**Hand-over note: customer visit, family and therapist**

They need a wrist-driven prosthetic left hand for a child who has a palm and a good wrist but no fingers or thumb. She wants to carry a small bag and to hold a card or a toy while the other hand works.

**Quantity and price.** About 30 a year, each scaled to its wearer. It must be cheap, because children outgrow them.

**Her measurements**
- Palm 65 mm wide and 25 mm thick, ending 65 mm beyond the wrist joint.
- Wrist 44 mm wide. Forearm 58 mm wide and 47 mm deep, 60 mm above the wrist.
- She lifts the wrist 30° and bends it 40°. She can hold 2.5 N m there for a moment.

**What it must do**
- Close thumb on finger within 30° of wrist movement, and open by itself.
- Carry 0.5 kg hung in the curled fingers.
- Pinch with 3 N.
- Let the therapist shift the closing point by 15° of wrist angle either way, with ordinary hand tools.
- Fit palms from 22 to 30 mm thick, so that swelling and growth don't end its use.
- Weigh no more than 220 g and reach no more than 130 mm up the forearm from the wrist joint.
- Go on with her other hand alone.

**Surroundings.** School, home and playground, 0 to 40 °C, with sweat and splashes. No metal, sharp edge or hard point may touch the skin. A broken part must be replaceable with hand tools.

**The maker.** A small orthopaedic workshop with a mill, a lathe, plastic printers, a forming oven, sewing machines and sheet-cutting tools. Its suppliers offer moulding, casting, powder printing, sheet metal, textiles and standard hardware.

# The design

## What her wrist can pay for

The wrist is the only source of work. It offers 30° of movement and 2.5 N m, and five digits share them. Three cases size the hand:

- **Firm grip:** all five digits pull together.
- **Pinch:** 3 N at the thumb, which then works nearly alone.
- **Carrying:** 0.5 kg, or 4.9 N, in four curled fingers.

The hand has a shell on the palm, a gauntlet on the forearm and a hinge at each side of the wrist. Bending the wrist must pull something that runs above the hinge.

| Choice | Taken | Rejected, and why |
|---|---|---|
| Transmission | One cord per digit | Rigid links: five links add ten pivots, and a link can't curl two joints round an object |
| Joints per digit | Two | One: the finger sweeps down but hardly hooks a bag handle |
| Cord height over the wrist | 29 mm | 20 mm: a pinch takes 39° of wrist. 40 mm: a firm grip takes 3.0 N m |
| Thumb | Closes on the side of the index finger | Pad to pad: both digits must arrive at one point with matching curl |
| Cord anchors | Five separate screws | One balancing bar: it evens out the grip, but gives no setting for each digit |
| Hinges | Thin steel pins under glued covers in the digits; printed snap pins at the wrist | Printed pins throughout: no covers to glue, but in the digits a light knock can break them |

## Cord travel and torque

At 29 mm, each degree draws 0.51 mm of cord. The cords are tied taut with the wrist lifted 15°, and the thumb meets the index finger at 12° of bend. That is 27° and 13.6 mm of cord.

One cord bends both joints of a digit. At the knuckle it rides on the full rim of a 7 mm radius tongue, so its lever is 7.5 mm. At the middle joint a groove and a tunnel keep it close, at 5.3 mm on average. The knuckle therefore leads.

I allow a fifth of the pull for friction and 14 N mm for the elastic.

- **Wrist:** 5 × 15 N × 29 mm = 2.2 N m in a firm grip.
- **Knuckle:** 15 × 0.8 × 7.5 − 14 = 76 N mm. Over 28 mm that gives 2.7 N at the middle joint.
- **Carrying:** each finger holds 1.2 N at 28 mm, which needs 8 N of cord.
- **Pinch:** with the thumb closed, the lever at its outer joint is down to the groove's 4.8 mm. The pad's centre is 43 mm away, so 3 N takes (3 × 43 + 14) / (0.8 × 4.8) = 37 N on the thumb's cord. This cord alone asks 1.1 N m of the wrist.

The 1 mm braided polyethylene cord is rated at 355 N, over nine times the pinch pull. Five 1.5 mm elastics, at only 1.5 N each with the hand open, straighten the digits and waste little grip.

Bare PLA fingertips are too hard and slippery to hold a card or a toy. Each therefore ends in a soft rubber cap, glued over a core 7 mm square. The cap is flush with the fingertip, so the thumb still meets the index finger at 12° of bend.

## Holding the hand to the limb

In a firm grip the cords try to lift the palm shell off the hand. The palm strap acts 43.5 mm ahead of the wrist, so it carries 2,175 / 43.5 = 50 N.

The forearm sees three-point bending. If the gauntlet bears on its front edge, 19 mm behind the wrist, the strap 60 mm back carries 50 × 62.5 / 41 = 76 N and the front edge presses with 126 N. Padding and a 51 mm wide strap are therefore structural needs.

Each wrist pin carries half of 75 N of cord pull and 50 N of strap pull, combined: 45 N.

The palm cavity is 70 mm wide, or 67 mm inside the strap. The gauntlet leaves about 45 mm between its pads just behind the wrist and widens by 6.5° on each side.

## Steel pins in the digits, printed ones at the wrist

A fingertip knock is magnified at the middle pin: 16 N × 50 mm / 6 mm is about 130 N. I estimate that this can break a printed pin. On a playground that is a light knock, and a snapped pin can leave a jagged end near a child's skin. The knuckle and thumb pins take as much, 16 N × 78 mm / 9 mm or about 140 N.

The digits therefore turn on 3 mm stainless steel pins in 3.2 mm holes. Across the 5.6 mm between two lugs, 140 N bends a pin with 140 × 5.6 / 4 = 196 N mm, or 74 N/mm². Soft stainless steel yields at about 190 N/mm².

One long knuckle pin carries all four fingers. Each steel pin enters from one side and ends against a wall, and a glued cover closes the way in. Through a 1.8 mm hole in that wall, a 1.5 mm punch pushes out the pin and its cover.

The wrist pins are printed, 0.4 mm thinner than their 7 mm holes. Each has flats, an oblong head and a split, barbed end. The flats key it in one part while the other turns on it. The wrist pins go outward from the inside of the gauntlet and take a snap cap.

PLA is too stiff and brittle for the prongs, so every part that must spring is PETG.

## Setting each digit

Five square pins slide in a block on the gauntlet, each drawn back by an M3 screw. They take up 10 mm of cord or let out 11 mm, with 6 mm of thread still engaged. That moves the closing point by 20° one way and 23° the other, as the cord's lever shrinks when the wrist bends further.

The block sits in a dovetail that is closed toward the hand, so the cords pull it against solid material. A clip behind it only stops it sliding back.

## Making thirty hands in thirty sizes

A mould for each size can't pay. A thermoformed gauntlet is possible, but its dovetail and pin seats would have to be added. Filament printing makes them in one piece and needs no new tool for another size.

| Pieces | Material | Process and what it asks |
|---|---|---|
| Palm, gauntlet | PLA | Printed on their rims with support; the palm's wrist bearings and pin holes drilled |
| First segments (5) | PLA | Printed solid on the palm side, layers lengthwise; bearings drilled |
| Fingertips (5) | PLA | Printed on their flat backs, with support under the cores; tie bars kept to short bridges; pin holes drilled |
| Fingertip caps (5) | Soft TPU, a rubber | Printed on their open ends |
| Wrist caps (2), pin covers (7), tensioner block | PLA | Printed; the block stands on its rear wall so its guideways are upright |
| Tensioner pins (5) | PLA | Printed lying, so the cord pulls along the layers; pilot holes drilled |
| Digit pins (7) | Stainless steel | Cut from 3 mm rod, five 10 mm long, one 16 mm and one 65 mm; ends chamfered |
| Wrist pins (2), retention clip | PETG | Printed solid and flat, layers along the prongs and arms |
| Pads (2) | Firm self-adhesive foam, 3 and 5 mm | Cut from sheet |
| Straps (2) | Double-sided hook-and-loop, a fabric | Cut; the palm strap pierced |
| Tensioner screws (5), M3 × 30 | Steel | Bought, thread-forming |
| Palm strap screws (4), M3 × 8 | Stainless steel | Bought, thread-forming, with captive washers |
| Pull cords and elastics (5 each) | Polyethylene braid; covered rubber | Bought and cut |

## Threading comes last

1. Clear the supports, drill the bearings and pin holes, and break the edges of the gauntlet's strap slots with a scraper.
2. Fit the gauntlet pad. Stick the palm pad to its strap and screw the strap into the palm.
3. Pin the fingertips to the first segments, and the digits to the palm. Glue a cover over each pin and a cap on each fingertip.
4. Put the gauntlet's arms between the palm's ears, push the wrist pins outward and snap on the caps.
5. Load the tensioner block, slide it in from the elbow end and add the clip.
6. Thread the forearm strap.
7. Tie the elastics, then the pull cords with the palm lifted 15°. Even out the digits with the screws and secure the knots.

A cord runs in an open channel over the palm and is tied at reachable bars, so it can be replaced without dismantling a hinge. There are no wires or hoses.

## Check against the brief

| Target | Verdict |
|---|---|
| Closes within 30° | 27° as modelled; what the straps and foam give comes on top and has to be measured. A wider palm moves the thumb outward, so this is to be worked out again |
| Opens by itself | To be tested; cord friction decides |
| Wrist effort up to 2.5 N m | Met by calculation: 2.2 N m |
| Carries 0.5 kg | Met by calculation at the middle joints. Not at straight fingertips, where the middle joints hold only 4 × (15 × 0.8 × 4.8 − 14) / 50 = 3.5 N. Carrying asks 4 × 8 N × 29 mm = 0.9 N m of the wrist all the while; how long she can hold that is to be tested, and if it is too short the cords need a lock |
| 3 N pinch | Within her strength by calculation, at 1.1 of 2.5 N m; to be tested, as the friction is an estimate |
| Closing point ±15° | Met: 20° earlier and 23° later, by screwdriver. Set 15° earlier, the fingers open fully only at her full 30° of lift |
| Palm 22 to 30 mm thick | Missed: the strap closes on 20 to 35 mm, but the width runs out sooner |
| Up to 220 g | About 196 g estimated, which leaves 24 g for wider shells and the tensioner screws' cover; to be weighed with them. The digits' 131 mm of steel weighs 7 g; as thick as a 5.6 mm printed pin it would weigh 25 g |
| Up to 130 mm up the forearm | Met: 113 mm |
| Fits her limb | Only just: 67 mm for the 65 mm palm, 45 mm for the 44 mm wrist, and 58 mm inside the strap for the 58 mm forearm; to be fitted. That leaves no room for growth or swelling: a palm grown to 30 mm thick would in proportion be 65 × 30 / 25 = 78 mm wide. Both shells must be wider, with side pads to take out later; by how much has to be worked out, and it adds bulk |
| Put on one-handed | To be tested |
| Skin contact | The strap screws' heads lie in open holes, nearly 3 mm below the foam's face; whether skin reaches them when the foam is pressed is to be tested, and if so the holes need foam plugs. The wrist pins' heads are sunk, and the steel pins end behind covers and pierced walls. The tensioner screws' heads are bare and in reach of her other hand: they need a cover, which isn't drawn yet. The edges of the gauntlet's strap slots are printed square and broken by hand before assembly. Pressure at its front edge is to be tested |
| 0 to 40 °C, sweat, splashes | PLA softens at 55 to 60 °C, so it stands 40 °C but not a hot parked car. How warm dark parts get in the sun has to be measured; if they come near that, they must be PETG. The tensioner screws can rust: they must become stainless, as the strap screws are |
| Repair with hand tools | Met as modelled: pins push out, screws undo. Whether the pin covers' glue stands sweat and still gives way to the punch is to be tested |
| Each scaled to its wearer | Not shown: the model has one size. The holes for pins and screws must keep theirs while the rest is scaled |
| Cheap | Not costed; printing hours, bought parts and fitting time have to be added up |

Weak spots, not all of them settled:

- With steel pins, a hard knock on a fingertip reaches the PLA lugs and stop bars; whether they break sharply is to be tested. If they do, they must be thicker or of a tougher plastic.
- The first digit to be blocked stops the wrist for all five. With even cords the thumb stops the fingers short of a full fist.
- Nothing locks; she must keep the wrist bent to hold on.
- The thumb's rubber cap meets the bare PLA side of the index finger, so only one face of a card rests on rubber; how well that holds is to be tested. If it slips, the index finger needs a rubber side.
- The fingers end 167 mm from the wrist axis, which is long for a palm this wide.

Still open, as the model that follows doesn't have it:

- No hand goes out before the shells' new width, a cover over the tensioner screws' heads and stainless tensioner screws are in.

design.py (build123d, millimetres) builds the pieces and their assembly, and ends with product, the parts list, where each made piece names the folder of its shop programs. Its other words: bodies: what moves as one, the first standing still; joins: how the copies of a body hold; joints: a tree, each at 0 in the pose drawn; after: joints that move first; holds_by: the pair that keeps a setting, or hand, or load; stops: copies that meet at the end of a range; couples: gears, screws, belts and cables; cables: drawn only; order: each copy with the way it comes from, and how far; show: about six seconds of the product at work; stands: false if it is held, hung or bolted down; comes_out: pulls right out; in_place: wound, tied or threaded where it sits; limbs: a latch, tab or flap that bends as part of its piece; yearly: how many are made in a year; spec: the ratings, loads, sizes and flows of such a product; tools: tool points with their payload. Part 1 of 2:

FILE: design.py
"""In every piece x runs toward the thumb, y toward the fingertips and z out of the back of the hand."""
import functools
import math

from build123d import *


# Pivots: steel pins under glued covers in the digits; at the wrist, printed pins with a flat above and below, an oblong head and a split, barbed end
PIN_D, PIN_HOLE, WRIST_HOLE = 3, 3.2, 7
PIN_END, PIN_END_PLAY, PUSH_OUT_D = 1.2, 0.2, 1.8  # the wall that a steel pin ends against, and the hole in it through which the pin is pushed out
COVER_D, COVER, COVER_SEAT, COVER_PLAY = 6, 1.5, 1.6, 0.2
PIN_PLAY, SIDE_PLAY, SWING_PLAY = 0.4, 0.3, 0.5  # on the diameter, beside a tongue, round a lug
PIN_FLATS, PIN_HEAD = 2, 2  # a pin is so much thinner, and its head so much wider, than its hole
HEAD_LENGTH, BARB_LENGTH, BARB = 1.6, 1.6, 0.3
SLIT_WIDTH, PRONG_FLAT = 1, 0.25  # the slit at its root, and what a prong's tip keeps of the flat
WRIST_SLIT_LENGTH = 9.5  # solid shank reaches into each bearing; the slit opens toward the tip, so that the prongs bend evenly as the barbs pass
LEAD_IN, CATCH_PLAY = 0.4, 0.3
BLEND = 1.5  # where the rear guide, the thumb's bridge and the deck rise from their shells

# Digits
FINGER_PITCH, FINGER_WIDTH, TIP_WIDTH = 17, 13, 10
SEGMENT, JOINT_R, TONGUE, TONGUE_LEAD_IN = 28, 7, 5, 0.3
FORK = TONGUE + 2 * SIDE_PLAY
FULL_BEND = 90
LUG_BACK, LUG_TOP = -1, 10  # stop lug of the first segment
WING = 5  # the fingertip's wings end so far behind its pin
SEGMENT_ROWS = [(JOINT_R, 12, 8.4), (15, 12.6, 7.4), (SEGMENT - WING, 12, 8.2)]  # y, width, top
TUNNEL, TUNNEL_LIP = (10, SEGMENT - 3), 1.2  # the pull cord runs covered between these, over round lips; the front one keeps it close to the middle joint
TIP_BEND_AT, TIP_BEND, TIP_LENGTH, NAIL_WIDTHS = 27, 30, 21, (11, 10, 7.5)
PAD_R, PAD_BELOW, PAD_SLOPE, NECK_R = 7.5, 6, 40, 14  # the pad's centre lies so far under the nail
SOFT_FROM, SOFT_PLAY, CORE = 9, 0.1, (7, 15, 7)  # the soft cap starts so far beyond the bend, with room for glue round a core so wide, long and high
WINDOW, UPPER_BAR, LOWER_BAR, TIE_BAR = (11, 24), (19, 4.5), (20, -3.4), (3, 2.2)
CORD_D, ELASTIC_D = 1, 1.5
PASSAGE, ELASTIC_AT, TUNNEL_AT, GROOVE_R = 2, 5.1, 4.6, 4.3  # cord ways, and their distances from the pins

# Palm; its origin lies on the wrist axis
RIM = -8
KNUCKLE_Y, KNUCKLE_Z, KNUCKLE_HALF = 89, RIM + JOINT_R, 34
FINGER_X = [FINGER_PITCH * k for k in (1.5, 0.5, -0.5, -1.5)]
SLOT_BACK, BAR_BACK, BAR_TOP, BAR_R = -11.5, -5.5, 10.5, 4.5  # from a knuckle's axis
BAR_GROOVE, BAR_GROOVE_ROOF, BAR_GROOVE_SLOPE = 3, 9.2, 15  # the elastic's way under the stop bar: its width, its roof from the knuckle's axis, its rise toward the finger
PALM_BACK = 13
PALM_ROWS = [(PALM_BACK, 37.5, 29, 2.5, 2.3), (23, 38, 29, 2.6, 2.3), (33, 38.7, 29.5, 2.9, 2.2), (43, 39.3, 29.5, 2.9, 2.2), (53, 39.3, 28.5, 2.7, 2.2),
             (63, 38.5, 25.5, 2.5, 2.3), (73, 36.5, 19, 2.7, 2.7), (83, 33.5, 8, 4, 4)]  # y, half width, top, fullness on the thumb's side and on the other
EAR_R, EAR_IN, EAR_OUT, EAR_ROOT = 8, 31, 37, 14
ROOM_HALF, ROOM_ROOF, ROOM_R, ROOM_BACK, ROOM_FRONT = 35, 17, 24, 18, 69  # the wearer's width, and 5 mm for strap and padding
WRIST_ARCH = (EAR_IN, 23.5, 21)
PALM_ROOM = [(10, *WRIST_ARCH), (EAR_ROOT, *WRIST_ARCH), (ROOM_BACK, ROOM_HALF, ROOM_ROOF, ROOM_R), (ROOM_FRONT, ROOM_HALF, ROOM_ROOF, ROOM_R),
             (73.5, 29, 11, 13)]  # y, half width, roof, radius
GUIDE_BACK, GUIDE_FRONT, GUIDE_LIP, GUIDE_ARCH = 11, 25, 23, (34, 34, 2.7, 2.4)  # its arch: half width, top, fullness on each side
GUIDE_X = [9.5 * k for k in (1, 0, -1, -2, 2)]  # index to little finger, then the thumb
CHANNEL_R, CHANNEL_DEPTH = 2, 1.6
THUMB_AT, THUMB_TILT, THUMB_SWEEP, THUMB_HALF = (48, 45, 4), 42, 10, 9.5
THUMB_GUSSET = [(-4.5, THUMB_HALF, JOINT_R), (-17, 17, 20)]  # y, how far forward and how far down it reaches
THUMB_WAY = [(36.5, 40), (33.5, 39), (29, 37), (24.5, 34), (21, 30)]  # the thumb's channel, in plan
THUMB_BRIDGE, BRIDGE_SIZE = (29, 37), (7, 17, 3.8)
SPARE_HOLES, SPARE_SIDE_HOLE, SPARE_D = [(0, 53), (34.5, 24), (-34.5, 24)], (22, -3.5), 2.5  # x and y on the back; y and z low on each side
STRAP_SCREW_Y, STRAP_SCREW_RISE, STRAP_PILOT = (29, 54), 55, 6.6  # blind holes in the thick shoulders, so steep that a straight driver comes in through the open underside

# Gauntlet; its origin lies on the wrist axis
ARM_IN, ARM_OUT = 25.5, 30.5
CUFF_ROWS = [(10, ARM_OUT), (3, ARM_OUT), (-4, ARM_OUT), (-18, 30.7), (-32, 32.3), (-46, 34.3), (-60, 36.1), (-74, 37.6), (-88, 38.8), (-102, 39.6), (-116, 40)]  # y, half width
CUFF_TOP, CUFF_R, CUFF_ROOF, CUFF_ROOF_R = 25, 29, 21, 24
CUFF_FRONT, CUFF_TOP_END, CUFF_END = -19, -96, -113
TAPER_FROM, TAPER = -16, 6.5
SLOT_MIDDLE, SLOT_LENGTH, SLOT_WIDTH = -47, 53, 3  # along the tapered wall; for 51 mm (2 inch) tape
LOWER_SLOT_Z, UPPER_SLOT_Z, UPPER_SLOT_TILT = 1.5, 10.5, 25  # the upper one is square to the curved wall
DECK_TOP, DECK_HALF, DECK_SHOULDER = 27.4, 18.5, -47
DOVETAIL_HALF, DOVETAIL_DEPTH, DOVETAIL_FLARE, DOVETAIL_LAND, DOVETAIL_PLAY = 11, 3.6, 1.6, 0.6, 0.2
DOVETAIL_FLOOR = DECK_TOP - DOVETAIL_DEPTH
CAP_D, CAP_HEIGHT = 21, 4.6
WRIST_PIN_LENGTH = EAR_OUT + SIDE_PLAY + CAP_HEIGHT - ARM_IN

# Tensioner
BLOCK_FRONT, BLOCK_LENGTH, BLOCK_WIDTH, BLOCK_HEIGHT, BLOCK_WALL = -38, 37, 39, 8.8, 3
BLOCK_BACK = BLOCK_FRONT - BLOCK_LENGTH
TENSIONER_X = [7.4 * k for k in (1, 0, -1, -2, 2)]
TENSIONER_Z = DECK_TOP + BLOCK_HEIGHT / 2
TENSIONER_SIDE, TENSIONER_LENGTH, TENSIONER_PLAY = 6, 38, 0.2
EYE_AT, EYE = 5, (2.4, 4)
TENSIONER_SET, TENSIONER_OUT = 10, 11  # from the middle of their travel the pins can take up so much cord, or let out so much with 6 mm of thread still engaged
M3, M3_PITCH, M3_PILOT, M3_CLEAR, THREAD_LENGTH = 3, 0.5, 2.6, 3.4, 9  # ISO metric M3; the screws form their own threads in the pilot holes
TENSIONER_SCREW, STRAP_SCREW = 30, 8
PAN_HEAD, BUTTON_HEAD, WASHER = (5.6, 2.4), (5.7, 1.65), (9, 0.8)  # across and high: ISO 7045, ISO 7380, ISO 10673 L
CLIP_CATCH_AT, CLIP_BARB, CLIP_BACK, CLIP_GRIP = -79.5, 0.8, -96, (28, 3)
CLIP_NOSE = BLOCK_BACK - CATCH_PLAY

# Pads and straps
CUFF_FOAM, PALM_FOAM, TAPE, TAPE_WIDTH = 3, 5, 1.5, 51
TAPE_LAYER, TAPE_SQUEEZE = TAPE + 0.1, 0.3  # from one layer of a lap to the next; under a washer
HAND_THICK, PALM_LAP, CUFF_STRAP_DROP = 25, 44, -30  # the straps as they are closed on this wearer

# Drive: the pull cords' levers about the three axes. At the knuckle a cord rides on the tongue's whole radius, so the knuckle leads and a pinch does not buckle the tip.
WRIST_LEVER, KNUCKLE_LEVER, TIP_LEVER = 29, JOINT_R + CORD_D / 2, 5.3  # the first and the last are means over the stroke
WRIST_UP, WRIST_OPEN, WRIST_PINCH = -30, -15, 11.9  # the wrist's furthest lift; where the cords are tied taut; where the thumb's pad meets the side of the index finger

LEAN, WRIST_BEND = 33, 0
STROKE = WRIST_BEND - WRIST_OPEN
DIGITS = ["index", "middle", "ring", "little", "thumb"]
BASE_BEND = [48, 48, 48, 56, 30]
BASE_OPEN = [0, 0, 0, 16, 0]  # the little finger's cord is set 2 mm tighter, so it lies straight only 4 degrees further back
TIP_JOINT_BEND = [(STROKE * WRIST_LEVER - (bend - start) * KNUCKLE_LEVER) / TIP_LEVER for bend, start in zip(BASE_BEND, BASE_OPEN)]

LOW = (Align.CENTER, Align.CENTER, Align.MIN)
HIGH = (Align.CENTER, Align.CENTER, Align.MAX)


def sin(degrees):
    return math.sin(math.radians(degrees))


def cos(degrees):
    return math.cos(math.radians(degrees))


def tan(degrees):
    return math.tan(math.radians(degrees))


def across(y):
    """The plane across the hand at y; its own axes are x and z, and it faces the elbow."""
    return Plane.XZ.offset(-y)


def arch(half, top, radius, bottom):
    """A section with upright sides and two round shoulders."""
    with BuildSketch(mode=Mode.PRIVATE) as section:
        with Locations((0, bottom)):
            Rectangle(2 * half, top - bottom, align=(Align.CENTER, Align.MIN))
        fillet(section.vertices().group_by(Axis.Y)[-1], radius)
    return section.sketch


def dovetail(grow=0.0):
    """The section of the gauntlet's dovetail groove, wider by grow on each side."""
    mouth = DOVETAIL_HALF + grow
    flank = [(mouth + DOVETAIL_FLARE, DOVETAIL_FLOOR), (mouth + DOVETAIL_FLARE, DOVETAIL_FLOOR + DOVETAIL_LAND), (mouth, DECK_TOP - DOVETAIL_LAND), (mouth, DECK_TOP)]
    with BuildSketch(mode=Mode.PRIVATE) as section:
        Polygon(*flank, *((-x, z) for x, z in reversed(flank)), align=None)
    return section.sketch


def pin_seat(half, hole, head=HEAD_LENGTH, barbs=BARB_LENGTH):
    """The room for a pin along x in lugs that reach to +-half: a hole whose flats key the pin, and oblong recesses for its head and barbs."""
    high = hole - PIN_FLATS + PIN_PLAY
    with BuildPart(mode=Mode.PRIVATE) as seat:
        with BuildSketch(Plane.YZ):
            Circle(hole / 2)
            Rectangle(hole, high, mode=Mode.INTERSECT)
        extrude(amount=half + 1, both=True)
        for side, depth in ((-1, head), (1, barbs)):
            if depth:
                with BuildSketch(Plane.YZ.offset(side * (half - depth))):
                    Rectangle(hole + PIN_HEAD + PIN_PLAY, high)
                extrude(amount=side * (depth + 1))
    return seat.part


def snap_pin(length, hole, slit, play=CATCH_PLAY):
    """A pin along x, from the outer face of its head."""
    shank, barb, thick = (hole - PIN_PLAY) / 2, hole / 2 + BARB, hole - PIN_FLATS
    catch = length - BARB_LENGTH + play
    root, mouth = SLIT_WIDTH / 2, math.sqrt(shank ** 2 - (thick / 2) ** 2) - PRONG_FLAT
    with BuildPart() as pin:
        with BuildSketch():
            Polygon((0, 0), (length, 0), (length, shank), (catch + 0.3, barb), (catch, barb), (catch, shank), (0, shank), align=None)
        revolve(axis=Axis.X)
        with BuildSketch(Plane.YZ):  # the flats; the barbs keep the shank's curve, so that their corners don't bind in the hole
            SlotOverall(2 * barb, 2 * shank)
            Rectangle(2 * barb, thick, mode=Mode.INTERSECT)
        extrude(amount=length, mode=Mode.INTERSECT)
        Box(HEAD_LENGTH, hole + PIN_HEAD, thick, align=(Align.MIN, Align.CENTER, Align.CENTER))
        with BuildSketch():
            with BuildLine():
                sides = Polyline((length - slit + root, root), (length, mouth), (length, -mouth), (length - slit + root, -root))
                ThreePointArc(sides @ 1, (length - slit, 0), sides @ 0)
            make_face()
        extrude(amount=thick, both=True, mode=Mode.SUBTRACT)
    return pin.part


def steel_seat(half):
    """The room for a steel pin along x in lugs that reach to +-half: a recess for its cover, its hole, and a small hole to push it out."""
    with BuildPart(mode=Mode.PRIVATE) as seat:
        for d, start, end in ((COVER_D + COVER_PLAY, -half - 1, COVER_SEAT - half), (PIN_HOLE, -half, half - PIN_END), (PUSH_OUT_D, 0, half + 1)):
            with BuildSketch(Plane.YZ.offset(start)):
                Circle(d / 2)
            extrude(amount=end - start)
    return seat.part


def steel_pin(half):
    """A pin along x, from its cover, for lugs that reach to +-half."""
    with BuildPart() as pin:
        with BuildSketch(Plane.YZ):
            Circle(PIN_D / 2)
        extrude(amount=2 * half - COVER_SEAT - PIN_END - PIN_END_PLAY)
        chamfer(pin.edges().filter_by(GeomType.CIRCLE), 0.2)
    return pin.part


def make_finger_pin():
    return steel_pin(FINGER_WIDTH / 2)


def make_knuckle_pin():
    return steel_pin(KNUCKLE_HALF)


def make_thumb_pin():
    return steel_pin(THUMB_HALF)


def make_pin_cover():
    """Its origin is the middle of its inner face."""
    with BuildPart() as cover:
        Cylinder(COVER_D / 2, COVER, align=LOW)
        chamfer(cover.edges().sort_by(Axis.Z)[-1], 0.3)
    return cover.part


def make_wrist_pin():
    return snap_pin(WRIST_PIN_LENGTH, WRIST_HOLE, WRIST_SLIT_LENGTH, play=0)  # the gap behind the cap gives its barbs the room to spring out


def make_wrist_cap():
    with BuildPart() as cap:
        Cylinder(CAP_D / 2, CAP_HEIGHT, align=LOW)
        fillet(cap.edges().sort_by(Axis.Z)[-1], 3.5)
        with Locations((0, 0, CAP_HEIGHT)):
            CounterBoreHole(WRIST_HOLE / 2, (WRIST_HOLE + PIN_HEAD) / 2, BARB_LENGTH)
        chamfer(cap.faces().sort_by(Axis.Z)[0].edges(), LEAD_IN)
    return cap.part


def make_first_segment():
    """Its origin lies on the knuckle's axis."""
    ridge, out, roof, floor = SEGMENT - WING, JOINT_R + 1, PASSAGE / 2 - TUNNEL_AT, -PASSAGE / 2 - TUNNEL_AT
    with BuildPart() as segment:
        for y, width, top in SEGMENT_ROWS:  # the saddle-backed body; its ridges stop the fingertip's wings
            with BuildSketch(across(y)):
                add(arch(width / 2, top, 3, -JOINT_R))
        loft()
        with BuildSketch(Plane.YZ):  # room for the palm's lugs and the fork; the flats under it stop both joints at full bend
            with Locations((0, 0), (SEGMENT, 0)):
                Circle(JOINT_R + SWING_PLAY)
            with Locations((SEGMENT - JOINT_R, 0)):
                Rectangle(JOINT_R, out, align=(Align.MIN, Align.MAX))
        extrude(amount=FINGER_WIDTH, both=True, mode=Mode.SUBTRACT)
        with BuildSketch(Plane.YZ):  # dip between the two ridges
            Polygon((12, out), (ridge, JOINT_R), (SEGMENT, JOINT_R), (SEGMENT, LUG_TOP), (12, LUG_TOP), align=None)
        extrude(amount=TONGUE / 2, both=True, mode=Mode.SUBTRACT)
        with BuildSketch(Plane.YZ):  # tongues and stop lug
            with Locations((SEGMENT / 2, 0)):
                SlotCenterToCenter(SEGMENT, 2 * JOINT_R)
            Polygon((LUG_BACK, 0), (10, 0), (10, JOINT_R), (4, LUG_TOP), (LUG_BACK, LUG_TOP), align=None)
        extrude(amount=TONGUE / 2, both=True)
        with BuildSketch(Plane.YZ):  # the elastic's groove behind the stop lug
            Polygon((LUG_BACK, out), (-out, out), (-out, 0), (LUG_BACK, 0), align=None)
            Ellipse(out, GROOVE_R, mode=Mode.SUBTRACT)
        extrude(amount=PASSAGE / 2, both=True, mode=Mode.SUBTRACT)
        with BuildSketch(Plane.YZ):  # the pull cord's ramp from the knuckle's rim, its tunnel, and its groove under the middle joint
            Polygon((1, -JOINT_R), (1, -out), (SEGMENT + out, -out), (SEGMENT + out, -GROOVE_R), (SEGMENT, -GROOVE_R), (SEGMENT, roof), (TUNNEL[0], roof), align=None)
            with Locations((SEGMENT, 0)):
                Circle(GROOVE_R, mode=Mode.SUBTRACT)
            with Locations((TUNNEL[0], floor)):
                RectangleRounded(TUNNEL[1] - TUNNEL[0], JOINT_R, TUNNEL_LIP, align=(Align.MIN, Align.MAX), mode=Mode.SUBTRACT)
        extrude(amount=PASSAGE / 2, both=True, mode=Mode.SUBTRACT)
        with BuildSketch(across(-JOINT_R)):  # the elastic's tunnel
            with Locations((0, ELASTIC_AT)):
                Circle(PASSAGE / 2)
        extrude(amount=-SEGMENT - 2 * JOINT_R, mode=Mode.SUBTRACT)
        with BuildSketch(Plane.YZ):  # bearings
            with Locations((0, 0), (SEGMENT, 0)):
                Circle(PIN_HOLE / 2)
        extrude(amount=TONGUE, both=True, mode=Mode.SUBTRACT)
        chamfer([e for e in segment.edges().filter_by(GeomType.CIRCLE) if abs(e.radius - PIN_HOLE / 2) < 0.01 and e.is_closed], TONGUE_LEAD_IN)
    return segment.part


def whole_fingertip():
    """A fingertip and its soft cap in one; its origin lies on the middle joint's axis."""
    centre = Vector(TIP_BEND_AT, JOINT_R) + Vector(TIP_LENGTH, -PAD_BELOW).rotate(Axis.Z, -TIP_BEND)
    nail, pad = centre + Vector(0, PAD_R).rotate(Axis.Z, -TIP_BEND), centre + Vector(0, -PAD_R).rotate(Axis.Z, -PAD_SLOPE)
    neck = (pad.X + (pad.Y + JOINT_R) / tan(PAD_SLOPE), -JOINT_R)
    wing, end = (-WING, math.sqrt(JOINT_R ** 2 - WING ** 2)), centre.X + PAD_R + 1
    reach, out = JOINT_R + SWING_PLAY, JOINT_R + 1
    with BuildPart(mode=Mode.PRIVATE) as tip:
        with BuildSketch(Plane.YZ):
            with BuildLine():
                Polyline(wing, (-WING, 2 * JOINT_R), (nail.X, 2 * JOINT_R), nail)
                ThreePointArc(nail, centre + Vector(PAD_R, 0), pad)
                FilletPolyline(pad, neck, (0, -JOINT_R), radius=NECK_R)
                ThreePointArc((0, -JOINT_R), (-JOINT_R, 0), wing)
            make_face()
        extrude(amount=FINGER_WIDTH, both=True)
        with BuildSketch():  # the taper in plan
            with BuildLine():
                for side in (1, -1):
                    ThreePointArc((side * TIP_WIDTH / 2, -end), (side * FINGER_WIDTH / 2, 0), (side * TIP_WIDTH / 2, end))
                    Line((-TIP_WIDTH / 2, side * end), (TIP_WIDTH / 2, side * end))
            make_face()
        extrude(amount=end, both=True, mode=Mode.INTERSECT)
        flanks = tip.faces().sort_by(Axis.X)
        fillet([e for e in flanks[0].edges() + flanks[-1].edges() if e.center().Z < 0], 2)
        for y, width in zip((-out, TIP_BEND_AT, end), NAIL_WIDTHS):  # the flat back and the nail, bevelled at both sides
            with BuildSketch(across(y)):
                with Locations((0, JOINT_R - max(0, y - TIP_BEND_AT) * tan(TIP_BEND))):
                    Trapezoid(width + 2 * SEGMENT, SEGMENT, 45, align=(Align.CENTER, Align.MAX))
        loft(ruled=True, mode=Mode.INTERSECT)
        with BuildSketch(Plane.YZ):  # fork
            Circle(reach)
            Polygon((-reach, -reach), (reach, -reach), (reach, 0), (4.5, 0), (4.5, reach), (-reach, reach), align=None)
        extrude(amount=FORK / 2, both=True, mode=Mode.SUBTRACT)
        with BuildSketch(Plane.YZ):  # the window above and the trough below, each with its tie bar
            Polygon((WINDOW[0], 1.2), (WINDOW[1], 1.2), (WINDOW[1], out), (WINDOW[0], out), align=None)
            Polygon((0, -out), (WINDOW[1], -out), (WINDOW[1], 0), (0, 0), align=None)
            with Locations(UPPER_BAR, LOWER_BAR):
                RectangleRounded(*TIE_BAR, 0.6, mode=Mode.SUBTRACT)
        extrude(amount=TONGUE / 2, both=True, mode=Mode.SUBTRACT)
        with BuildSketch(Plane.YZ):  # the elastic's notch, and its way under the bridge
            Polygon((0, 2.5), (WINDOW[0] + 1, 2.5), (WINDOW[0] + 1, 5.6), (8, 5.6), (8, out), (0, out), align=None)
        extrude(amount=ELASTIC_D, both=True, mode=Mode.SUBTRACT)
        add(steel_seat(FINGER_WIDTH / 2), mode=Mode.SUBTRACT)
    return tip.part


def cap_room(play=0.0):
    """All that lies beyond a plane square to the nail, save the core that carries the soft cap."""
    ahead = (Align.CENTER, Align.MIN, Align.CENTER)
    with BuildPart(mode=Mode.PRIVATE) as room:
        with Locations(Pos(0, TIP_BEND_AT, JOINT_R) * Rot(-TIP_BEND, 0, 0) * Pos(0, SOFT_FROM, -PAD_BELOW)):
            Box(2 * FINGER_WIDTH, 2 * TIP_LENGTH, 4 * PAD_R, align=ahead)
            Box(CORE[0] + 2 * play, CORE[1] + play, CORE[2] + 2 * play, align=ahead, mode=Mode.SUBTRACT)
    return room.part


def make_fingertip():
    with BuildPart() as hard:
        add(whole_fingertip())
        add(cap_room(), mode=Mode.SUBTRACT)
    return hard.part


def make_fingertip_cap():
    """Drawn where it sits on the fingertip, flush with it."""
    with BuildPart() as soft:
        add(whole_fingertip())
        add(cap_room(SOFT_PLAY), mode=Mode.INTERSECT)
    return soft.part


def vault(half, top, *fullness):
    """A section of the palm: it rises upright from the rim and closes in an arch; fullness 2 is an ellipse, 4 nearly square."""
    right, left = ([Vector(side * half, RIM), *(Vector(side * half * cos(a) ** (2 / n), RIM / 2 + (top - RIM / 2) * sin(a) ** (2 / n)) for a in (8, 22, 38, 55, 73))]
                   for side, n in zip((1, -1), fullness))
    outline = [*right, Vector(0, top), *reversed(left)]
    with BuildSketch(mode=Mode.PRIVATE) as section:
        with BuildLine():
            add(Edge.make_spline(outline, parameters=list(range(len(outline)))))
            Line(outline[-1], outline[0])
        make_face()
    return section.sketch


@functools.cache
def palm_dome():
    """The palm's outer skin."""
    with BuildPart(mode=Mode.PRIVATE) as dome:
        for y, *sizes in PALM_ROWS:
            with BuildSketch(across(y)):
                add(vault(*sizes))
        loft()
    return dome.part


@functools.cache
def on_dome(x, y, lift=0.0):
    """The plane that touches the palm's skin at (x, y), lifted off it; its own y runs along the hand."""
    point, normal = max(palm_dome().find_intersection_points(Axis((x, y, 0), (0, 0, 1))), key=lambda hit: hit[0].Z)
    return Plane(point + normal * lift, x_dir=Vector(0, 1, 0).cross(normal), z_dir=normal)


THUMB_KNUCKLE = Pos(*THUMB_AT) * Rot(0, 0, -THUMB_SWEEP) * Rot(THUMB_TILT, 0, 0) * Rot(0, 0, -90)
KNUCKLE_LINE = Pos(0, KNUCKLE_Y, KNUCKLE_Z)
KNUCKLES = [KNUCKLE_LINE * Pos(x, 0, 0) for x in FINGER_X] + [THUMB_KNUCKLE]
SIDES = [Rot(0, 0, 0), Rot(0, 0, 180)]
STRAP_SEATS = [Pos(0, y, ROOM_ROOF - ROOM_R) * side * Pos(ROOM_HALF - ROOM_R, 0, 0) * Rot(0, -90 - STRAP_SCREW_RISE, 0) * Pos(0, 0, -ROOM_R)
               for side in SIDES for y in STRAP_SCREW_Y]


def guide_hole(digit):
    """Where a digit's cords enter the rear guide."""
    return on_dome(GUIDE_X[digit], GUIDE_FRONT).origin + Vector(0, 0, CHANNEL_R - CHANNEL_DEPTH)


@functools.cache
def channel(digit):
    """The middle line of a digit's channel, from the opening behind its knuckle to the rear guide."""
    start = (KNUCKLES[digit] * Pos(0, SLOT_BACK + CHANNEL_R + 1, BAR_TOP - 1)).position
    if DIGITS[digit] == "thumb":
        plan = THUMB_WAY
    else:
        first, last = Vector(FINGER_X[digit], KNUCKLE_Y + SLOT_BACK - 2), Vector(GUIDE_X[digit], GUIDE_FRONT + 2)
        plan = [tuple(first + (last - first) * k / 6)[:2] for k in range(6)]
    points = [start, *(on_dome(x, y, CHANNEL_R - CHANNEL_DEPTH).origin for x, y in plan), guide_hole(digit) - Vector(0, 1, 0)]
    return Edge.make_spline(points, [(points[1] - start).normalized(), Vector(0, -1, 0)], scale=False)


def knuckle_block(half, back):
    """Round-nosed lugs and the stop bar above them, about their own axis."""
    with BuildPart(mode=Mode.PRIVATE) as block:
        with BuildSketch(across(JOINT_R / 2)):
            add(arch(half, BAR_TOP, BAR_R, -JOINT_R))
        extrude(amount=JOINT_R / 2 - back)
        with BuildSketch(Plane.YZ):
            with Locations((LUG_BACK, 0)):
                Rectangle(2 * BAR_TOP, 4 * BAR_TOP, align=(Align.MIN, Align.CENTER))
        extrude(amount=half + 1, both=True, mode=Mode.SUBTRACT)
        with BuildSketch(Plane.YZ):
            Circle(JOINT_R)
            Rectangle(JOINT_R, JOINT_R, align=(Align.MAX, Align.MAX))
        extrude(amount=half, both=True)
    return block.part


def knuckle_slot():
    """The room for a first segment's tongue with the pull cord on its rim, and the opening behind the stop bar that its cords rise through."""
    reach, far = JOINT_R + SWING_PLAY, 20
    with BuildPart(mode=Mode.PRIVATE) as slot:
        with BuildSketch(Plane.YZ):
            Polygon((reach, -far), (reach, reach), (SLOT_BACK, reach), (-reach - CORD_D, -reach), (-reach - CORD_D, -far), align=None)
        extrude(amount=FORK / 2, both=True)
        with BuildSketch(Plane.XY.offset(reach)):
            with Locations((0, (SLOT_BACK + BAR_BACK) / 2)):
                RectangleRounded(FORK, BAR_BACK - SLOT_BACK, 1.5)
        extrude(amount=far - reach)
        with BuildSketch(Plane.XZ.rotated((BAR_GROOVE_SLOPE, 0, 0))):  # the elastic's groove under the bar, where it rides on the tongue's rim in a bent finger
            with Locations((0, BAR_GROOVE_ROOF - BAR_GROOVE / 2)):
                Circle(BAR_GROOVE / 2)
        extrude(amount=-BAR_BACK, both=True)
    return slot.part


def make_palm():
    with BuildPart() as palm:
        add(palm_dome())
        with BuildPart() as guide:  # rear guide, with its lip over the wrist
            with BuildSketch(across(GUIDE_FRONT)):
                add(vault(*GUIDE_ARCH))
            extrude(amount=GUIDE_FRONT - GUIDE_BACK)
            fillet(guide.edges().filter_by(GeomType.LINE, reverse=True), 1)
            with BuildSketch():
                for side in (1, -1):
                    Polygon((side * (GUIDE_LIP - 3), GUIDE_BACK - 1), (side * GUIDE_LIP, PALM_BACK), (side * EAR_OUT, PALM_BACK), (side * EAR_OUT, 0), align=None)
            extrude(amount=2 * GUIDE_ARCH[1], both=True, mode=Mode.SUBTRACT)
        fillet(palm.edges(Select.NEW).filter_by(lambda e: e.center().Y > PALM_BACK + 1), BLEND)
        with BuildPart() as bridge:  # the thumb's elastic is tied round this bridge
            with BuildSketch(on_dome(*THUMB_BRIDGE, -3)):
                SlotOverall(BRIDGE_SIZE[1], BRIDGE_SIZE[0], rotation=90)
            extrude(amount=BRIDGE_SIZE[2] + 3)
            fillet(bridge.edges(Select.LAST).group_by(Axis(on_dome(*THUMB_BRIDGE).location))[-1], 3)
        fillet(palm.edges(Select.NEW), BLEND)
        with Locations(KNUCKLE_LINE):
            add(knuckle_block(KNUCKLE_HALF, SLOT_BACK - 2))
        with Locations(THUMB_KNUCKLE):
            add(knuckle_block(THUMB_HALF, 2 * SLOT_BACK))
        for y, forward, down in THUMB_GUSSET:  # the thumb's front lug flares into the shell
            with BuildSketch(Plane(THUMB_KNUCKLE * across(y).location)):
                Polygon((-forward, -down), (-JOINT_R, -down), (-JOINT_R, 6), (-forward, 6), align=None)
        loft()
        with BuildPart(mode=Mode.SUBTRACT):  # room for the wearer's palm
            for y, half, roof, radius in PALM_ROOM:
                with BuildSketch(across(y)):
                    add(arch(half, roof, radius, 2 * RIM))
            loft(ruled=True)
        chamfer(palm.edges(Select.NEW), 0.5)  # no sharp edge toward the skin
        with BuildSketch(Plane.YZ.offset(EAR_IN), Plane.YZ.offset(-EAR_OUT)):  # ears, with the wrist's bearings
            Circle(EAR_R)
            Polygon((0, RIM), (EAR_ROOT, RIM), (EAR_ROOT, EAR_R), (0, EAR_R), align=None)
            Circle(WRIST_HOLE / 2, mode=Mode.SUBTRACT)
        extrude(amount=EAR_OUT - EAR_IN)
        chamfer([e for e in palm.edges().filter_by(GeomType.CIRCLE) if abs(e.radius - WRIST_HOLE / 2) < 0.01 and e.center().Y < EAR_R], LEAD_IN)
        with Locations(*KNUCKLES):
            add(knuckle_slot(), mode=Mode.SUBTRACT)
        with Locations(KNUCKLE_LINE):
            add(steel_seat(KNUCKLE_HALF), mode=Mode.SUBTRACT)
            with Locations(*((side * FINGER_PITCH, (SLOT_BACK + BAR_BACK) / 2, BAR_TOP - 2) for side in (1, -1))):  # to tie two elastics together instead
                Box(FINGER_PITCH, 4, 10, align=LOW, mode=Mode.SUBTRACT)
        with Locations(THUMB_KNUCKLE):
            add(steel_seat(THUMB_HALF), mode=Mode.SUBTRACT)
        for digit in range(len(DIGITS)):  # channels, and their holes through the guide
            line = channel(digit)
            with BuildSketch(Plane(line @ 0, z_dir=line % 0)):
                Circle(CHANNEL_R)
            sweep(path=Wire([line, Edge.make_line(line @ 1, line @ 1 - Vector(0, GUIDE_FRONT - GUIDE_BACK, 0))]), mode=Mode.SUBTRACT)
        with Locations(*(on_dome(x, y) for x, y in SPARE_HOLES)):  # for other ways of strapping
            Cylinder(SPARE_D / 2, 30, mode=Mode.SUBTRACT)
        with BuildSketch(Plane.YZ):
            with Locations(SPARE_SIDE_HOLE):
                Circle(SPARE_D / 2)
        extrude(amount=EAR_OUT + 5, both=True, mode=Mode.SUBTRACT)
        with Locations(*(seat * Pos(0, 0, LEAD_IN) for seat in STRAP_SEATS)):  # pilot holes for the strap screws
            CounterSinkHole(M3_PILOT / 2, M3_PILOT / 2 + 2 * LEAD_IN, STRAP_PILOT + LEAD_IN, 90)
    return palm.part


TAPERED_WALL = Pos(0, TAPER_FROM, 0) * Rot(0, 0, TAPER)  # its y runs along the gauntlet's thumb-side wall
WALL_AT = ARM_IN * cos(TAPER)


def make_gauntlet():
    beyond, wide = CUFF_END - 5, CUFF_ROWS[-1][1] + 5
    with BuildPart() as gauntlet:
        for y, half in CUFF_ROWS:
            with BuildSketch(across(y)):
                add(arch(half, CUFF_TOP, CUFF_R, RIM))
        loft()
        with BuildPart() as deck:  # the raised deck, with its tapering nose
            with BuildSketch(Plane.XY.offset(DECK_TOP)):
                with BuildLine():
                    Polyline((DECK_HALF, DECK_SHOULDER), (DECK_HALF, CUFF_END), (-DECK_HALF, CUFF_END), (-DECK_HALF, DECK_SHOULDER))
                    EllipticalCenterArc((0, DECK_SHOULDER), DECK_HALF, CUFF_FRONT - DECK_SHOULDER - 2, start_angle=0, arc_size=180)
                make_face()
            extrude(amount=10, dir=(0, 0, -1))
            fillet(deck.faces().sort_by(Axis.Z)[-1].edges().filter_by(lambda e: e.center().Y > CUFF_END + 1), 1.5)
        fillet(gauntlet.edges(Select.NEW).filter_by(lambda e: e.center().Y > CUFF_END + 1), BLEND)
        with BuildPart(mode=Mode.SUBTRACT):  # room for the forearm
            for y, half in ((2 * EAR_R, ARM_IN), (TAPER_FROM, ARM_IN), (beyond, ARM_IN + (TAPER_FROM - beyond) * tan(TAPER))):
                with BuildSketch(across(y)):
                    add(arch(half, CUFF_ROOF, CUFF_ROOF_R, 2 * RIM))
            loft(ruled=True)
        with BuildSketch(Plane.YZ) as side:  # arms, front arch and slanted end
            with BuildLine():
                Polyline((0, EAR_R), (CUFF_FRONT, EAR_R), (CUFF_FRONT, DECK_TOP + 1), (CUFF_TOP_END, DECK_TOP + 1), (CUFF_END, 0), (CUFF_END, RIM), (0, RIM))
                ThreePointArc((0, RIM), (EAR_R, 0), (0, EAR_R))
            make_face()
            fillet(side.vertices().sort_by_distance((CUFF_FRONT, EAR_R))[0], 12)
            fillet(side.vertices().group_by(Axis.X)[0], 5.5)
        extrude(amount=wide, both=True, mode=Mode.INTERSECT)
        fillet(gauntlet.edges(Select.NEW), 0.5)  # no sharp edge toward the skin
        with BuildSketch(across(BLOCK_FRONT)):  # dovetail groove: open toward the elbow, so the cords pull the block against its closed end
            add(dovetail())
        extrude(amount=BLOCK_FRONT - CUFF_END, mode=Mode.SUBTRACT)
        with BuildSketch(Plane.XY.offset(DOVETAIL_FLOOR)):  # notches for the clip's barbs, open above so that they can be pinched free, and a seat for its grip
            with Locations((0, CLIP_CATCH_AT - CATCH_PLAY)):
                Rectangle(2 * (DOVETAIL_HALF + DOVETAIL_FLARE + CLIP_BARB + DOVETAIL_PLAY), BLOCK_BACK - CLIP_CATCH_AT + CATCH_PLAY, align=(Align.CENTER, Align.MIN))
            with Locations((0, CLIP_BACK + CATCH_PLAY)):
                Rectangle(CLIP_GRIP[0] + 2 * CATCH_PLAY, CLIP_BACK - CUFF_END, align=(Align.CENTER, Align.MAX))
        extrude(amount=DOVETAIL_DEPTH, mode=Mode.SUBTRACT)
        with BuildPart(mode=Mode.SUBTRACT):
            for z, tilt in ((LOWER_SLOT_Z, 0), (UPPER_SLOT_Z, UPPER_SLOT_TILT)):  # strap slots
                with BuildSketch(Plane(TAPERED_WALL * Pos(WALL_AT, SLOT_MIDDLE, z) * Rot(0, -tilt, 0) * Plane.YZ.location)):
                    SlotCenterToCenter(SLOT_LENGTH, SLOT_WIDTH)
                extrude(amount=ARM_IN / 2, both=True)
            with Locations((ARM_OUT, 0, 0)):  # the wrist pin's head lies sunk, clear of the skin
                add(pin_seat(ARM_OUT - ARM_IN, WRIST_HOLE, barbs=0))
            mirror(about=Plane.YZ)
    return gauntlet.part


def make_tensioner_block():
    """Drawn where it sits on the gauntlet."""
    guideway = TENSIONER_SIDE + 2 * TENSIONER_PLAY
    with BuildPart() as block:
        with BuildSketch(across(BLOCK_FRONT)):
            with Locations((0, TENSIONER_Z)):
                RectangleRounded(BLOCK_WIDTH, BLOCK_HEIGHT, 1)
            add(dovetail(-DOVETAIL_PLAY))
        extrude(amount=BLOCK_LENGTH)
        chamfer(block.faces().filter_by(Axis.Y).edges(), LEAD_IN)
        with BuildSketch(across(BLOCK_FRONT)):
            with Locations(*((x, TENSIONER_Z) for x in TENSIONER_X)):
                Rectangle(guideway, guideway)
        extrude(amount=BLOCK_LENGTH - BLOCK_WALL, mode=Mode.SUBTRACT)
        with Locations(across(BLOCK_BACK)):
            with Locations(*((x, TENSIONER_Z) for x in TENSIONER_X)):
                Hole(M3_CLEAR / 2, BLOCK_WALL + 1)
    return block.part


def make_tensioner_pin():
    """Its origin is the middle of its rear end."""
    with BuildPart() as pin:
        Box(TENSIONER_SIDE, TENSIONER_LENGTH, TENSIONER_SIDE, align=(Align.CENTER, Align.MIN, Align.CENTER))
        chamfer(pin.edges(), LEAD_IN)
        with BuildSketch():  # the eye for the pull cord
            with Locations((0, TENSIONER_LENGTH - EYE_AT)):
                RectangleRounded(*EYE, 0.8)
        extrude(amount=TENSIONER_SIDE, both=True, mode=Mode.SUBTRACT)
        with BuildSketch(across(0)):
            Circle(M3_PILOT / 2)
        extrude(amount=-THREAD_LENGTH, mode=Mode.SUBTRACT)
        chamfer(pin.faces().sort_by(Axis.Y)[0].inner_wires()[0].edges(), LEAD_IN)
        with BuildSketch(across(THREAD_LENGTH)):  # the screw's tip runs free beyond the thread
            Circle(M3_CLEAR / 2)
        extrude(amount=-(TENSIONER_SCREW - BLOCK_WALL - THREAD_LENGTH + 1.5), mode=Mode.SUBTRACT)
    return pin.part


def make_retention_clip():
    """Drawn where it sits in the dovetail groove, behind the block."""
    nose, stem, arm = CLIP_NOSE, 2, 8.8
    slide, barb = -DOVETAIL_PLAY, CLIP_BARB - DOVETAIL_PLAY
    with BuildPart() as clip:
        with BuildSketch(across(CLIP_CATCH_AT)):
            add(dovetail(slide))
        extrude(amount=CLIP_CATCH_AT - CLIP_BACK)
        for ahead, grow in ((0, barb), (1, barb), (nose - CLIP_CATCH_AT, slide - 0.2)):  # barbs with their lead-in
            with BuildSketch(across(CLIP_CATCH_AT + ahead)):
                add(dovetail(grow))
        loft(ruled=True)
        with BuildSketch(Plane.XY.offset(DOVETAIL_FLOOR)):  # the gaps that free the two arms
            with Locations(*((side * (stem + arm) / 2, nose) for side in (1, -1))):
                RectangleRounded(arm - stem, 2 * (nose - CLIP_BACK), 1.5)
        extrude(amount=DOVETAIL_DEPTH, mode=Mode.SUBTRACT)
        with BuildSketch(Plane.YZ):  # the stem bears on the block, under the middle screw's head
            Polygon((CLIP_BACK, DOVETAIL_FLOOR), (nose, DOVETAIL_FLOOR), (nose, DECK_TOP + 1.2), (nose - 6, DECK_TOP + 1.2), (CLIP_BACK + 6, DECK_TOP), (CLIP_BACK, DECK_TOP), align=None)
        extrude(amount=stem, both=True)
        with Locations((0, CLIP_BACK, DOVETAIL_FLOOR)):
            Box(*CLIP_GRIP, DOVETAIL_DEPTH, align=(Align.CENTER, Align.MAX, Align.MIN))
    return clip.part


def palm_strap_end(layer):
    """From the roof down one side of the hand and on under it, where it is that layer of the lap."""
    roof, side = ROOM_ROOF - TAPE / 2, ROOM_HALF - TAPE / 2
    drop = ROOM_ROOF - TAPE - PALM_FOAM - HAND_THICK - TAPE / 2 - layer * TAPE_LAYER
    return [[(0, roof, 0), (side, roof, ROOM_R - TAPE / 2), (side, drop, 6 + layer * TAPE_LAYER), (-PALM_LAP / 2, drop, 0)]]


def cuff_strap_end(layer):
    """From under the arm out through a slot, round its bar and back under the arm as that layer; beyond the middle it laps on up the other side."""
    drop, radius = CUFF_STRAP_DROP - layer * TAPE_LAYER, STRAP_R + layer * TAPE_LAYER
    back, lap = (STRAP_IN - STRAP_R + radius * tan(angle / 2) for angle in (STRAP_RETURN, STRAP_LAP))
    tail = radius * tan(STRAP_LAP / 2) + 1
    return [[(PAST_MIDDLE, CUFF_STRAP_DROP, 0), (STRAP_IN, CUFF_STRAP_DROP, STRAP_R), (STRAP_IN, LOWER_SLOT_Z, 1.5 * TAPE), (STRAP_OUT, LOWER_SLOT_Z, 3),
             (STRAP_OUT, drop + (STRAP_OUT - back) * tan(STRAP_RETURN), 8), (back, drop, radius), (PAST_MIDDLE, drop, 0)],
            [(PAST_MIDDLE, drop, 0), (lap, drop, radius), (lap + tail * cos(STRAP_LAP), drop + tail * sin(STRAP_LAP), 0)]]


# Pads and straps are bent sheet with two ends, the thumb side's first. An end is a middle line from the middle outward, as corners (x, z, radius),
# and a second line where it goes on along the gauntlet's other wall. Strips lie along the lines: (from y, to y, the share of the line that the strip covers).
PAST_MIDDLE = -15  # lines along a tapered wall reach so far, and are cut off in the middle
PALM_PAD_AT = TAPE + PALM_FOAM / 2
PALM_PAD_ENDS = [[[(0, ROOM_ROOF - PALM_PAD_AT, 0), (ROOM_HALF - PALM_PAD_AT, ROOM_ROOF - PALM_PAD_AT, ROOM_R - PALM_PAD_AT), (ROOM_HALF - PALM_PAD_AT, RIM, 0)]]] * 2
PALM_PAD_STRIPS, PAD_HOLE = [(ROOM_BACK, ROOM_BACK + TAPE_WIDTH, 0.72)], 10  # the screws' heads lie in holes, nearly 3 mm under its face
CUFF_PAD_ENDS = [[[(PAST_MIDDLE, CUFF_ROOF - CUFF_FOAM / 2, 0), (WALL_AT - CUFF_FOAM / 2, CUFF_ROOF - CUFF_FOAM / 2, CUFF_ROOF_R - CUFF_FOAM / 2),
                   (WALL_AT - CUFF_FOAM / 2, RIM + 1, 0)]]] * 2
CUFF_PAD_STRIPS = [(-81, -3, 0.62), (-16, -3, 1)]  # it leaves the strap slots open
# Both straps have their loops toward the skin, and close end over end, hooks on loops.
PALM_STRAP_ENDS = [palm_strap_end(layer) for layer in (0, 1)]  # it closes on a hand from 20 to 35 mm thick
PALM_STRAP_STRIPS = [(ROOM_BACK, ROOM_BACK + TAPE_WIDTH, 1)]
STRAP_IN, STRAP_OUT, STRAP_R, STRAP_RETURN, STRAP_LAP = WALL_AT - TAPE / 2, WALL_AT + 9, 20, 50, 45
CUFF_STRAP_ENDS = [cuff_strap_end(layer) for layer in (1, 2)]  # the lap is 53 mm long
CUFF_STRAP_STRIPS = [(SLOT_MIDDLE - TAPE_WIDTH / 2, SLOT_MIDDLE + TAPE_WIDTH / 2, 1)]


def sheet_run(line, strips, thickness, place):
    """Strips of sheet along one middle line, on the thumb's side."""
    with BuildPart(mode=Mode.PRIVATE) as run:
        for start, end, share in strips:
            with BuildSketch(Plane(place * across(end).location)):
                with BuildLine(mode=Mode.PRIVATE) as middle:
                    FilletPolyline(*(corner[:2] for corner in line), radius=[corner[2] for corner in line[1:-1]])
                path = middle.wire().trim(0, share)
                sweep(Edge.make_line(path @ 0 - Vector(0, thickness / 2), path @ 0 + Vector(0, thickness / 2)), path=path)
            extrude(amount=end - start)
        if line[0][0] == PAST_MIDDLE:
            split(bisect_by=Plane.YZ)
    return run.part


def bent_sheet(ends, strips, thickness, place=Location()):
    """Both ends of a pad or strap; each further line of an end lies on the other side."""
    with BuildPart(mode=Mode.PRIVATE) as sheet:
        for first, lines in enumerate(ends):
            for crossings, line in enumerate(lines, first):
                run = sheet_run(line, strips, thickness, place)
                add(run.mirror(Plane.YZ) if crossings % 2 else run)
    return sheet.part


def make_palm_pad():
    with BuildPart() as pad:
        add(bent_sheet(PALM_PAD_ENDS, PALM_PAD_STRIPS, PALM_FOAM))
        for seat in STRAP_SEATS:  # the holes narrow toward the inside of the bend
            for depth in (0, 2 * PALM_FOAM):
                with BuildSketch(Plane(seat).offset(depth)):
                    Ellipse((ROOM_R - depth) * math.tan(PAD_HOLE / 2 / (ROOM_R - PALM_PAD_AT)), PAD_HOLE / 2)
            loft(mode=Mode.SUBTRACT)
    return pad.part


def make_gauntlet_pad():
    return bent_sheet(CUFF_PAD_ENDS, CUFF_PAD_STRIPS, CUFF_FOAM, TAPERED_WALL)


def make_forearm_strap():
    return bent_sheet(CUFF_STRAP_ENDS, CUFF_STRAP_STRIPS, TAPE, TAPERED_WALL)


def make_palm_strap():
    with BuildPart() as strap:
        add(bent_sheet(PALM_STRAP_ENDS, PALM_STRAP_STRIPS, TAPE))
        with Locations(*STRAP_SEATS):
            Cylinder(M3_CLEAR / 2, 3 * TAPE, mode=Mode.SUBTRACT)
    return strap.part


def make_tensioner_screw():
    """DIN 7500 C: M3, pan head with a cross recess."""
    with BuildPart() as screw:
        Cylinder(PAN_HEAD[0] / 2, PAN_HEAD[1], align=LOW)
        fillet(screw.edges().sort_by(Axis.Z)[-1], 1.1)
        Cylinder(M3 / 2, TENSIONER_SCREW, align=HIGH)
        with BuildSketch(Plane.XZ, Plane.YZ):
            with Locations((0, PAN_HEAD[1])):
                Polygon((-1.5, 0), (-0.5, -1.6), (0.5, -1.6), (1.5, 0), align=None)
        extrude(amount=0.35, both=True, mode=Mode.SUBTRACT)
    return screw.part


def make_strap_screw():
    """M3, thread-forming, with a button head, a T10 socket and a captive washer; its origin lies under the washer."""
    top = WASHER[1] + BUTTON_HEAD[1]
    with BuildPart() as screw:
        Cylinder(BUTTON_HEAD[0] / 2, top, align=LOW)
        fillet(screw.edges().sort_by(Axis.Z)[-1], 1.3)
        Cylinder(WASHER[0] / 2, WASHER[1], align=LOW)
        Cylinder(M3 / 2, STRAP_SCREW - WASHER[1], align=HIGH)
        with BuildSketch(Plane.XY.offset(top)):
            Circle(1.4)
            with PolarLocations(1.55, 6):
                Circle(0.55, mode=Mode.SUBTRACT)
        extrude(amount=-1, mode=Mode.SUBTRACT)
    return screw.part


WRIST_HEIGHT = (CLIP_GRIP[1] - CLIP_BACK) * cos(LEAN + WRIST_BEND) + DECK_TOP * sin(LEAN + WRIST_BEND)
PALM = Pos(0, 0, WRIST_HEIGHT) * Rot(90 + LEAN, 0, 0)
GAUNTLET = PALM * Rot(WRIST_BEND, 0, 0)
SEGMENTS = [PALM * knuckle * Rot(-bend, 0, 0) for knuckle, bend in zip(KNUCKLES, BASE_BEND)]
TIPS = [segment * Pos(0, SEGMENT, 0) * Rot(-bend, 0, 0) for segment, bend in zip(SEGMENTS, TIP_JOINT_BEND)]
FINGER_PINS = [tip * Pos(COVER_SEAT - FINGER_WIDTH / 2, 0, 0) for tip in TIPS]
KNUCKLE_PIN = PALM * KNUCKLE_LINE * Pos(COVER_SEAT - KNUCKLE_HALF, 0, 0)
THUMB_PIN = PALM * THUMB_KNUCKLE * Pos(COVER_SEAT - THUMB_HALF, 0, 0)
PIN_COVERS = [pin * Rot(0, -90, 0) for pin in (*FINGER_PINS, KNUCKLE_PIN, THUMB_PIN)]
WRIST_PINS = [GAUNTLET * side * Pos(ARM_IN, 0, 0) for side in SIDES]
WRIST_CAPS = [GAUNTLET * side * Pos(EAR_OUT + SIDE_PLAY, 0, 0) * Rot(0, 90, 0) for side in SIDES]
TENSIONER_PINS = [GAUNTLET * Pos(x, BLOCK_BACK + BLOCK_WALL + TENSIONER_SET, TENSIONER_Z) for x in TENSIONER_X]
TENSIONER_SCREWS = [GAUNTLET * Pos(x, BLOCK_BACK, TENSIONER_Z) * Rot(90, 0, 0) for x in TENSIONER_X]
STRAP_SCREWS = [PALM * seat * Pos(0, 0, TAPE - TAPE_SQUEEZE) for seat in STRAP_SEATS]


def at(place, *point):
    return [round(v, 3) for v in (place * Pos(*point)).position]


def way(place, *direction):
    return [round(v, 5) for v in ((place * Pos(*direction)).position - place.position).normalized()]


def via(body, place, point, direction):
    return [body, at(place, *point), way(place, *direction)]


def backward(points):
    return [[body, point, [-v for v in direction]] for body, point, direction in reversed(points)]


def hitch(body, place, length, height, d):
    """A cord of diameter d comes along y, goes round a bar of that length and height which lies along x, and is wound twice round itself."""
    a, b = (length + d) / 2 + 0.3, (height + d) / 2 + 0.1
    r, knot = min(a, b), -a - d / 2
    loop = [((r - a, -b), (1, 0)), ((a - r, -b), (1, 0)), ((a, r - b), (0, 1)), ((a, b - r), (0, 1)), ((a - r, b), (-1, 0)), ((r - a, b), (-1, 0))]
    return [via(body, place, (0, knot - d, 0), (0, 1, 0)),
            *(via(body, place, (0, *point), (0, *direction)) for point, direction in dict.fromkeys(loop)),
            *(via(body, place, (d * sin(t), knot - d * t / 360, d * cos(t)), (cos(t), -0.2, -sin(t))) for t in range(90, 721, 90))]


def along_channel(digit, aside, sunk, shares):
    """A cord's points in a digit's channel, aside of its middle line and sunk under it."""
    line, points = channel(digit), []
    for share in shares:
        point, ahead = line @ share, line % share
        side = ahead.cross(point - Vector(0, THUMB_AT[1], RIM)).normalized()
        points.append(via("palm", PALM, point + side * aside - side.cross(ahead) * sunk, ahead))
    return points


def pull_cord(digit):
    """From the lower tie bar through the tunnel, round the knuckle's rim, over the palm and the wrist to the eye of its tensioner pin."""
    name, hole, bar = DIGITS[digit], guide_hole(digit) - Vector(0, 0, 1), EYE_AT - EYE[1] / 2
    floor = (CORD_D - PASSAGE) / 2 - TUNNEL_AT
    return [*backward(hitch(f"{name} tip", TIPS[digit] * Pos(0, *LOWER_BAR), *TIE_BAR, CORD_D)),
            via(f"{name} segment", SEGMENTS[digit], (0, TUNNEL[1], floor), (0, -1, 0)),
            via(f"{name} segment", SEGMENTS[digit], (0, TUNNEL[0], floor), (0, -1, 0)),
            via(f"{name} segment", SEGMENTS[digit], (0, 0, -KNUCKLE_LEVER), (0, -1, 0)),
            via("palm", PALM * KNUCKLES[digit], (0, -KNUCKLE_LEVER - 0.5, 0), (0, -0.25, 1)),
            *along_channel(digit, 0.7, 1.3, (0.06, 0.16, 0.3, 0.5, 0.7, 0.86)),
            via("palm", PALM, hole - Vector(0, 1, 0), (0, -1, 0)),
            via("palm", PALM, (hole.X, GUIDE_BACK, hole.Z), (0, -1, 0)),
            *hitch(f"{name} tensioner", TENSIONER_PINS[digit] * Pos(0, TENSIONER_LENGTH - bar / 2, 0) * Rot(0, 0, 180), bar, TENSIONER_SIDE, CORD_D)]


def elastic(digit):
    """From the upper tie bar over both pins, under the stop bar and along the channel; a finger's is tied round the rear guide, the thumb's round its bridge."""
    name, hole = DIGITS[digit], guide_hole(digit)
    if name == "thumb":
        tie = [*along_channel(digit, -0.5, 0.9, (0.1,)),
               *hitch("palm", PALM * on_dome(*THUMB_BRIDGE, 2.7).location * Rot(0, 0, 112), BRIDGE_SIZE[0], 2.4, ELASTIC_D)]
    else:
        tie = [*along_channel(digit, -0.5, 0.9, (0.06, 0.16, 0.3, 0.5, 0.7)),
               *hitch("palm", PALM * Pos(hole.X, (GUIDE_FRONT + GUIDE_BACK) / 2, hole.Z + 3.1) * Rot(0, 0, 180), GUIDE_FRONT - GUIDE_BACK, 3.2, ELASTIC_D)]
    return [*backward(hitch(f"{name} tip", TIPS[digit] * Pos(0, *UPPER_BAR), *TIE_BAR, ELASTIC_D)),
            via(f"{name} tip", TIPS[digit], (0, 8, 4.5), (0, -1, 0)),
            via(f"{name} segment", SEGMENTS[digit], (0, SEGMENT + 4, ELASTIC_AT), (0, -1, 0)),
            via(f"{name} segment", SEGMENTS[digit], (0, 0, ELASTIC_AT), (0, -1, 0)),
            via("palm", PALM * KNUCKLES[digit] * Rot(BAR_GROOVE_SLOPE, 0, 0), (0, -2, BAR_GROOVE_ROOF - PASSAGE / 2), (0, -1, 0)),
            *tie]


def printed(folder, finish, material="PLA"):
    return {"folder": folder, "material": material, "finish": finish}


def forms_thread(start, end):
    return [{"male": True, "d": M3, "pitch": -M3_PITCH, "from": [0, 0, -start], "to": [0, 0, -end]}]


def prongs(copy, place, length, slit, swings):
    """The two halves of a pin's split end, which close as the barbs pass through the bearings."""
    root = length - slit + 1
    angle = round(math.degrees(BARB / (slit - BARB_LENGTH)), 1)
    return [{"name": f"{copy} prong {n}", "of": copy, "box": [[length - swings, min(0, side * WRIST_HOLE), -WRIST_HOLE], [length + 1, max(0, side * WRIST_HOLE), WRIST_HOLE]],
             "at": at(place, root, side * 2, 0), "axis": way(place, 0, 0, -side), "range": [0, angle]} for n, side in enumerate((1, -1), 1)]

if __name__ == "__main__":
    first_segment, fingertip, fingertip_cap = make_first_segment(), make_fingertip(), make_fingertip_cap()
    finger_pin, pin_cover = make_finger_pin(), make_pin_cover()
    wrist_pin, wrist_cap, tensioner_pin = make_wrist_pin(), make_wrist_cap(), make_tensioner_pin()
    tensioner_screw, strap_screw = make_tensioner_screw(), make_strap_screw()
    assembly = Compound(children=[
        GAUNTLET * make_gauntlet(),  # Gauntlet-1
        PALM * make_palm(),  # Palm-1
        *[place * first_segment for place in SEGMENTS],  # First segment
        *[place * fingertip for place in TIPS],  # Fingertip
        *[place * fingertip_cap for place in TIPS],  # Fingertip cap
        *[place * finger_pin for place in FINGER_PINS],  # Finger pin
        KNUCKLE_PIN * make_knuckle_pin(),  # Knuckle pin-1
        THUMB_PIN * make_thumb_pin(),  # Thumb pin-1
        *[place * pin_cover for place in PIN_COVERS],  # Pin cover
        *[place * wrist_pin for place in WRIST_PINS],  # Wrist pin
        *[place * wrist_cap for place in WRIST_CAPS],  # Wrist cap
        GAUNTLET * make_tensioner_block(),  # Tensioner block-1
        *[place * tensioner_pin for place in TENSIONER_PINS],  # Tensioner pin
        *[place * tensioner_screw for place in TENSIONER_SCREWS],  # Tensioner screw
        GAUNTLET * make_retention_clip(),  # Retention clip-1
        GAUNTLET * make_gauntlet_pad(),  # Gauntlet pad-1
        GAUNTLET * make_forearm_strap(),  # Forearm strap-1
        PALM * make_palm_pad(),  # Palm pad-1
        PALM * make_palm_strap(),  # Palm strap-1
        *[place * strap_screw for place in STRAP_SCREWS],  # Strap screw
    ])

BLUE, BLACK, WHITE = "#1ea7e8 plastic", "black plastic", "white plastic"
SPRINGY = "PETG"  # for what snaps: PLA is too stiff and brittle
NUMBERED = list(enumerate(DIGITS, 1))
LIFTED, OPEN, CLOSED = (angle - WRIST_BEND for angle in (WRIST_UP, WRIST_OPEN, WRIST_PINCH))
DEGREES_A_MM = 360 / M3_PITCH
# Friction takes a fifth of a cord's pull, and its elastic 14 N mm. In a firm grip, 15 N on each cord (2.2 N m at the wrist) leave 76 N mm at each knuckle:
# 2.7 N at the middle joint, or 1.2 N at the tip. A pinch loads the thumb's cord alone: 35 N there (1.0 N m at the wrist) give 3 N at its pad.
CORD_PULL, PINCH_PULL, FINGER_GRIP = 15, 35, 3
PALM_PUSH = len(DIGITS) * CORD_PULL * WRIST_LEVER / (ROOM_BACK + TAPE_WIDTH / 2)  # on the palm strap, in a firm grip
SNAP_PINS = [(f"Wrist pin-{n}", place, WRIST_PIN_LENGTH, WRIST_SLIT_LENGTH, CAP_HEIGHT - 1) for n, place in enumerate(WRIST_PINS, 1)]

product = {
    "name": "Wrist-driven prosthetic hand, left",
    "yearly": 30,
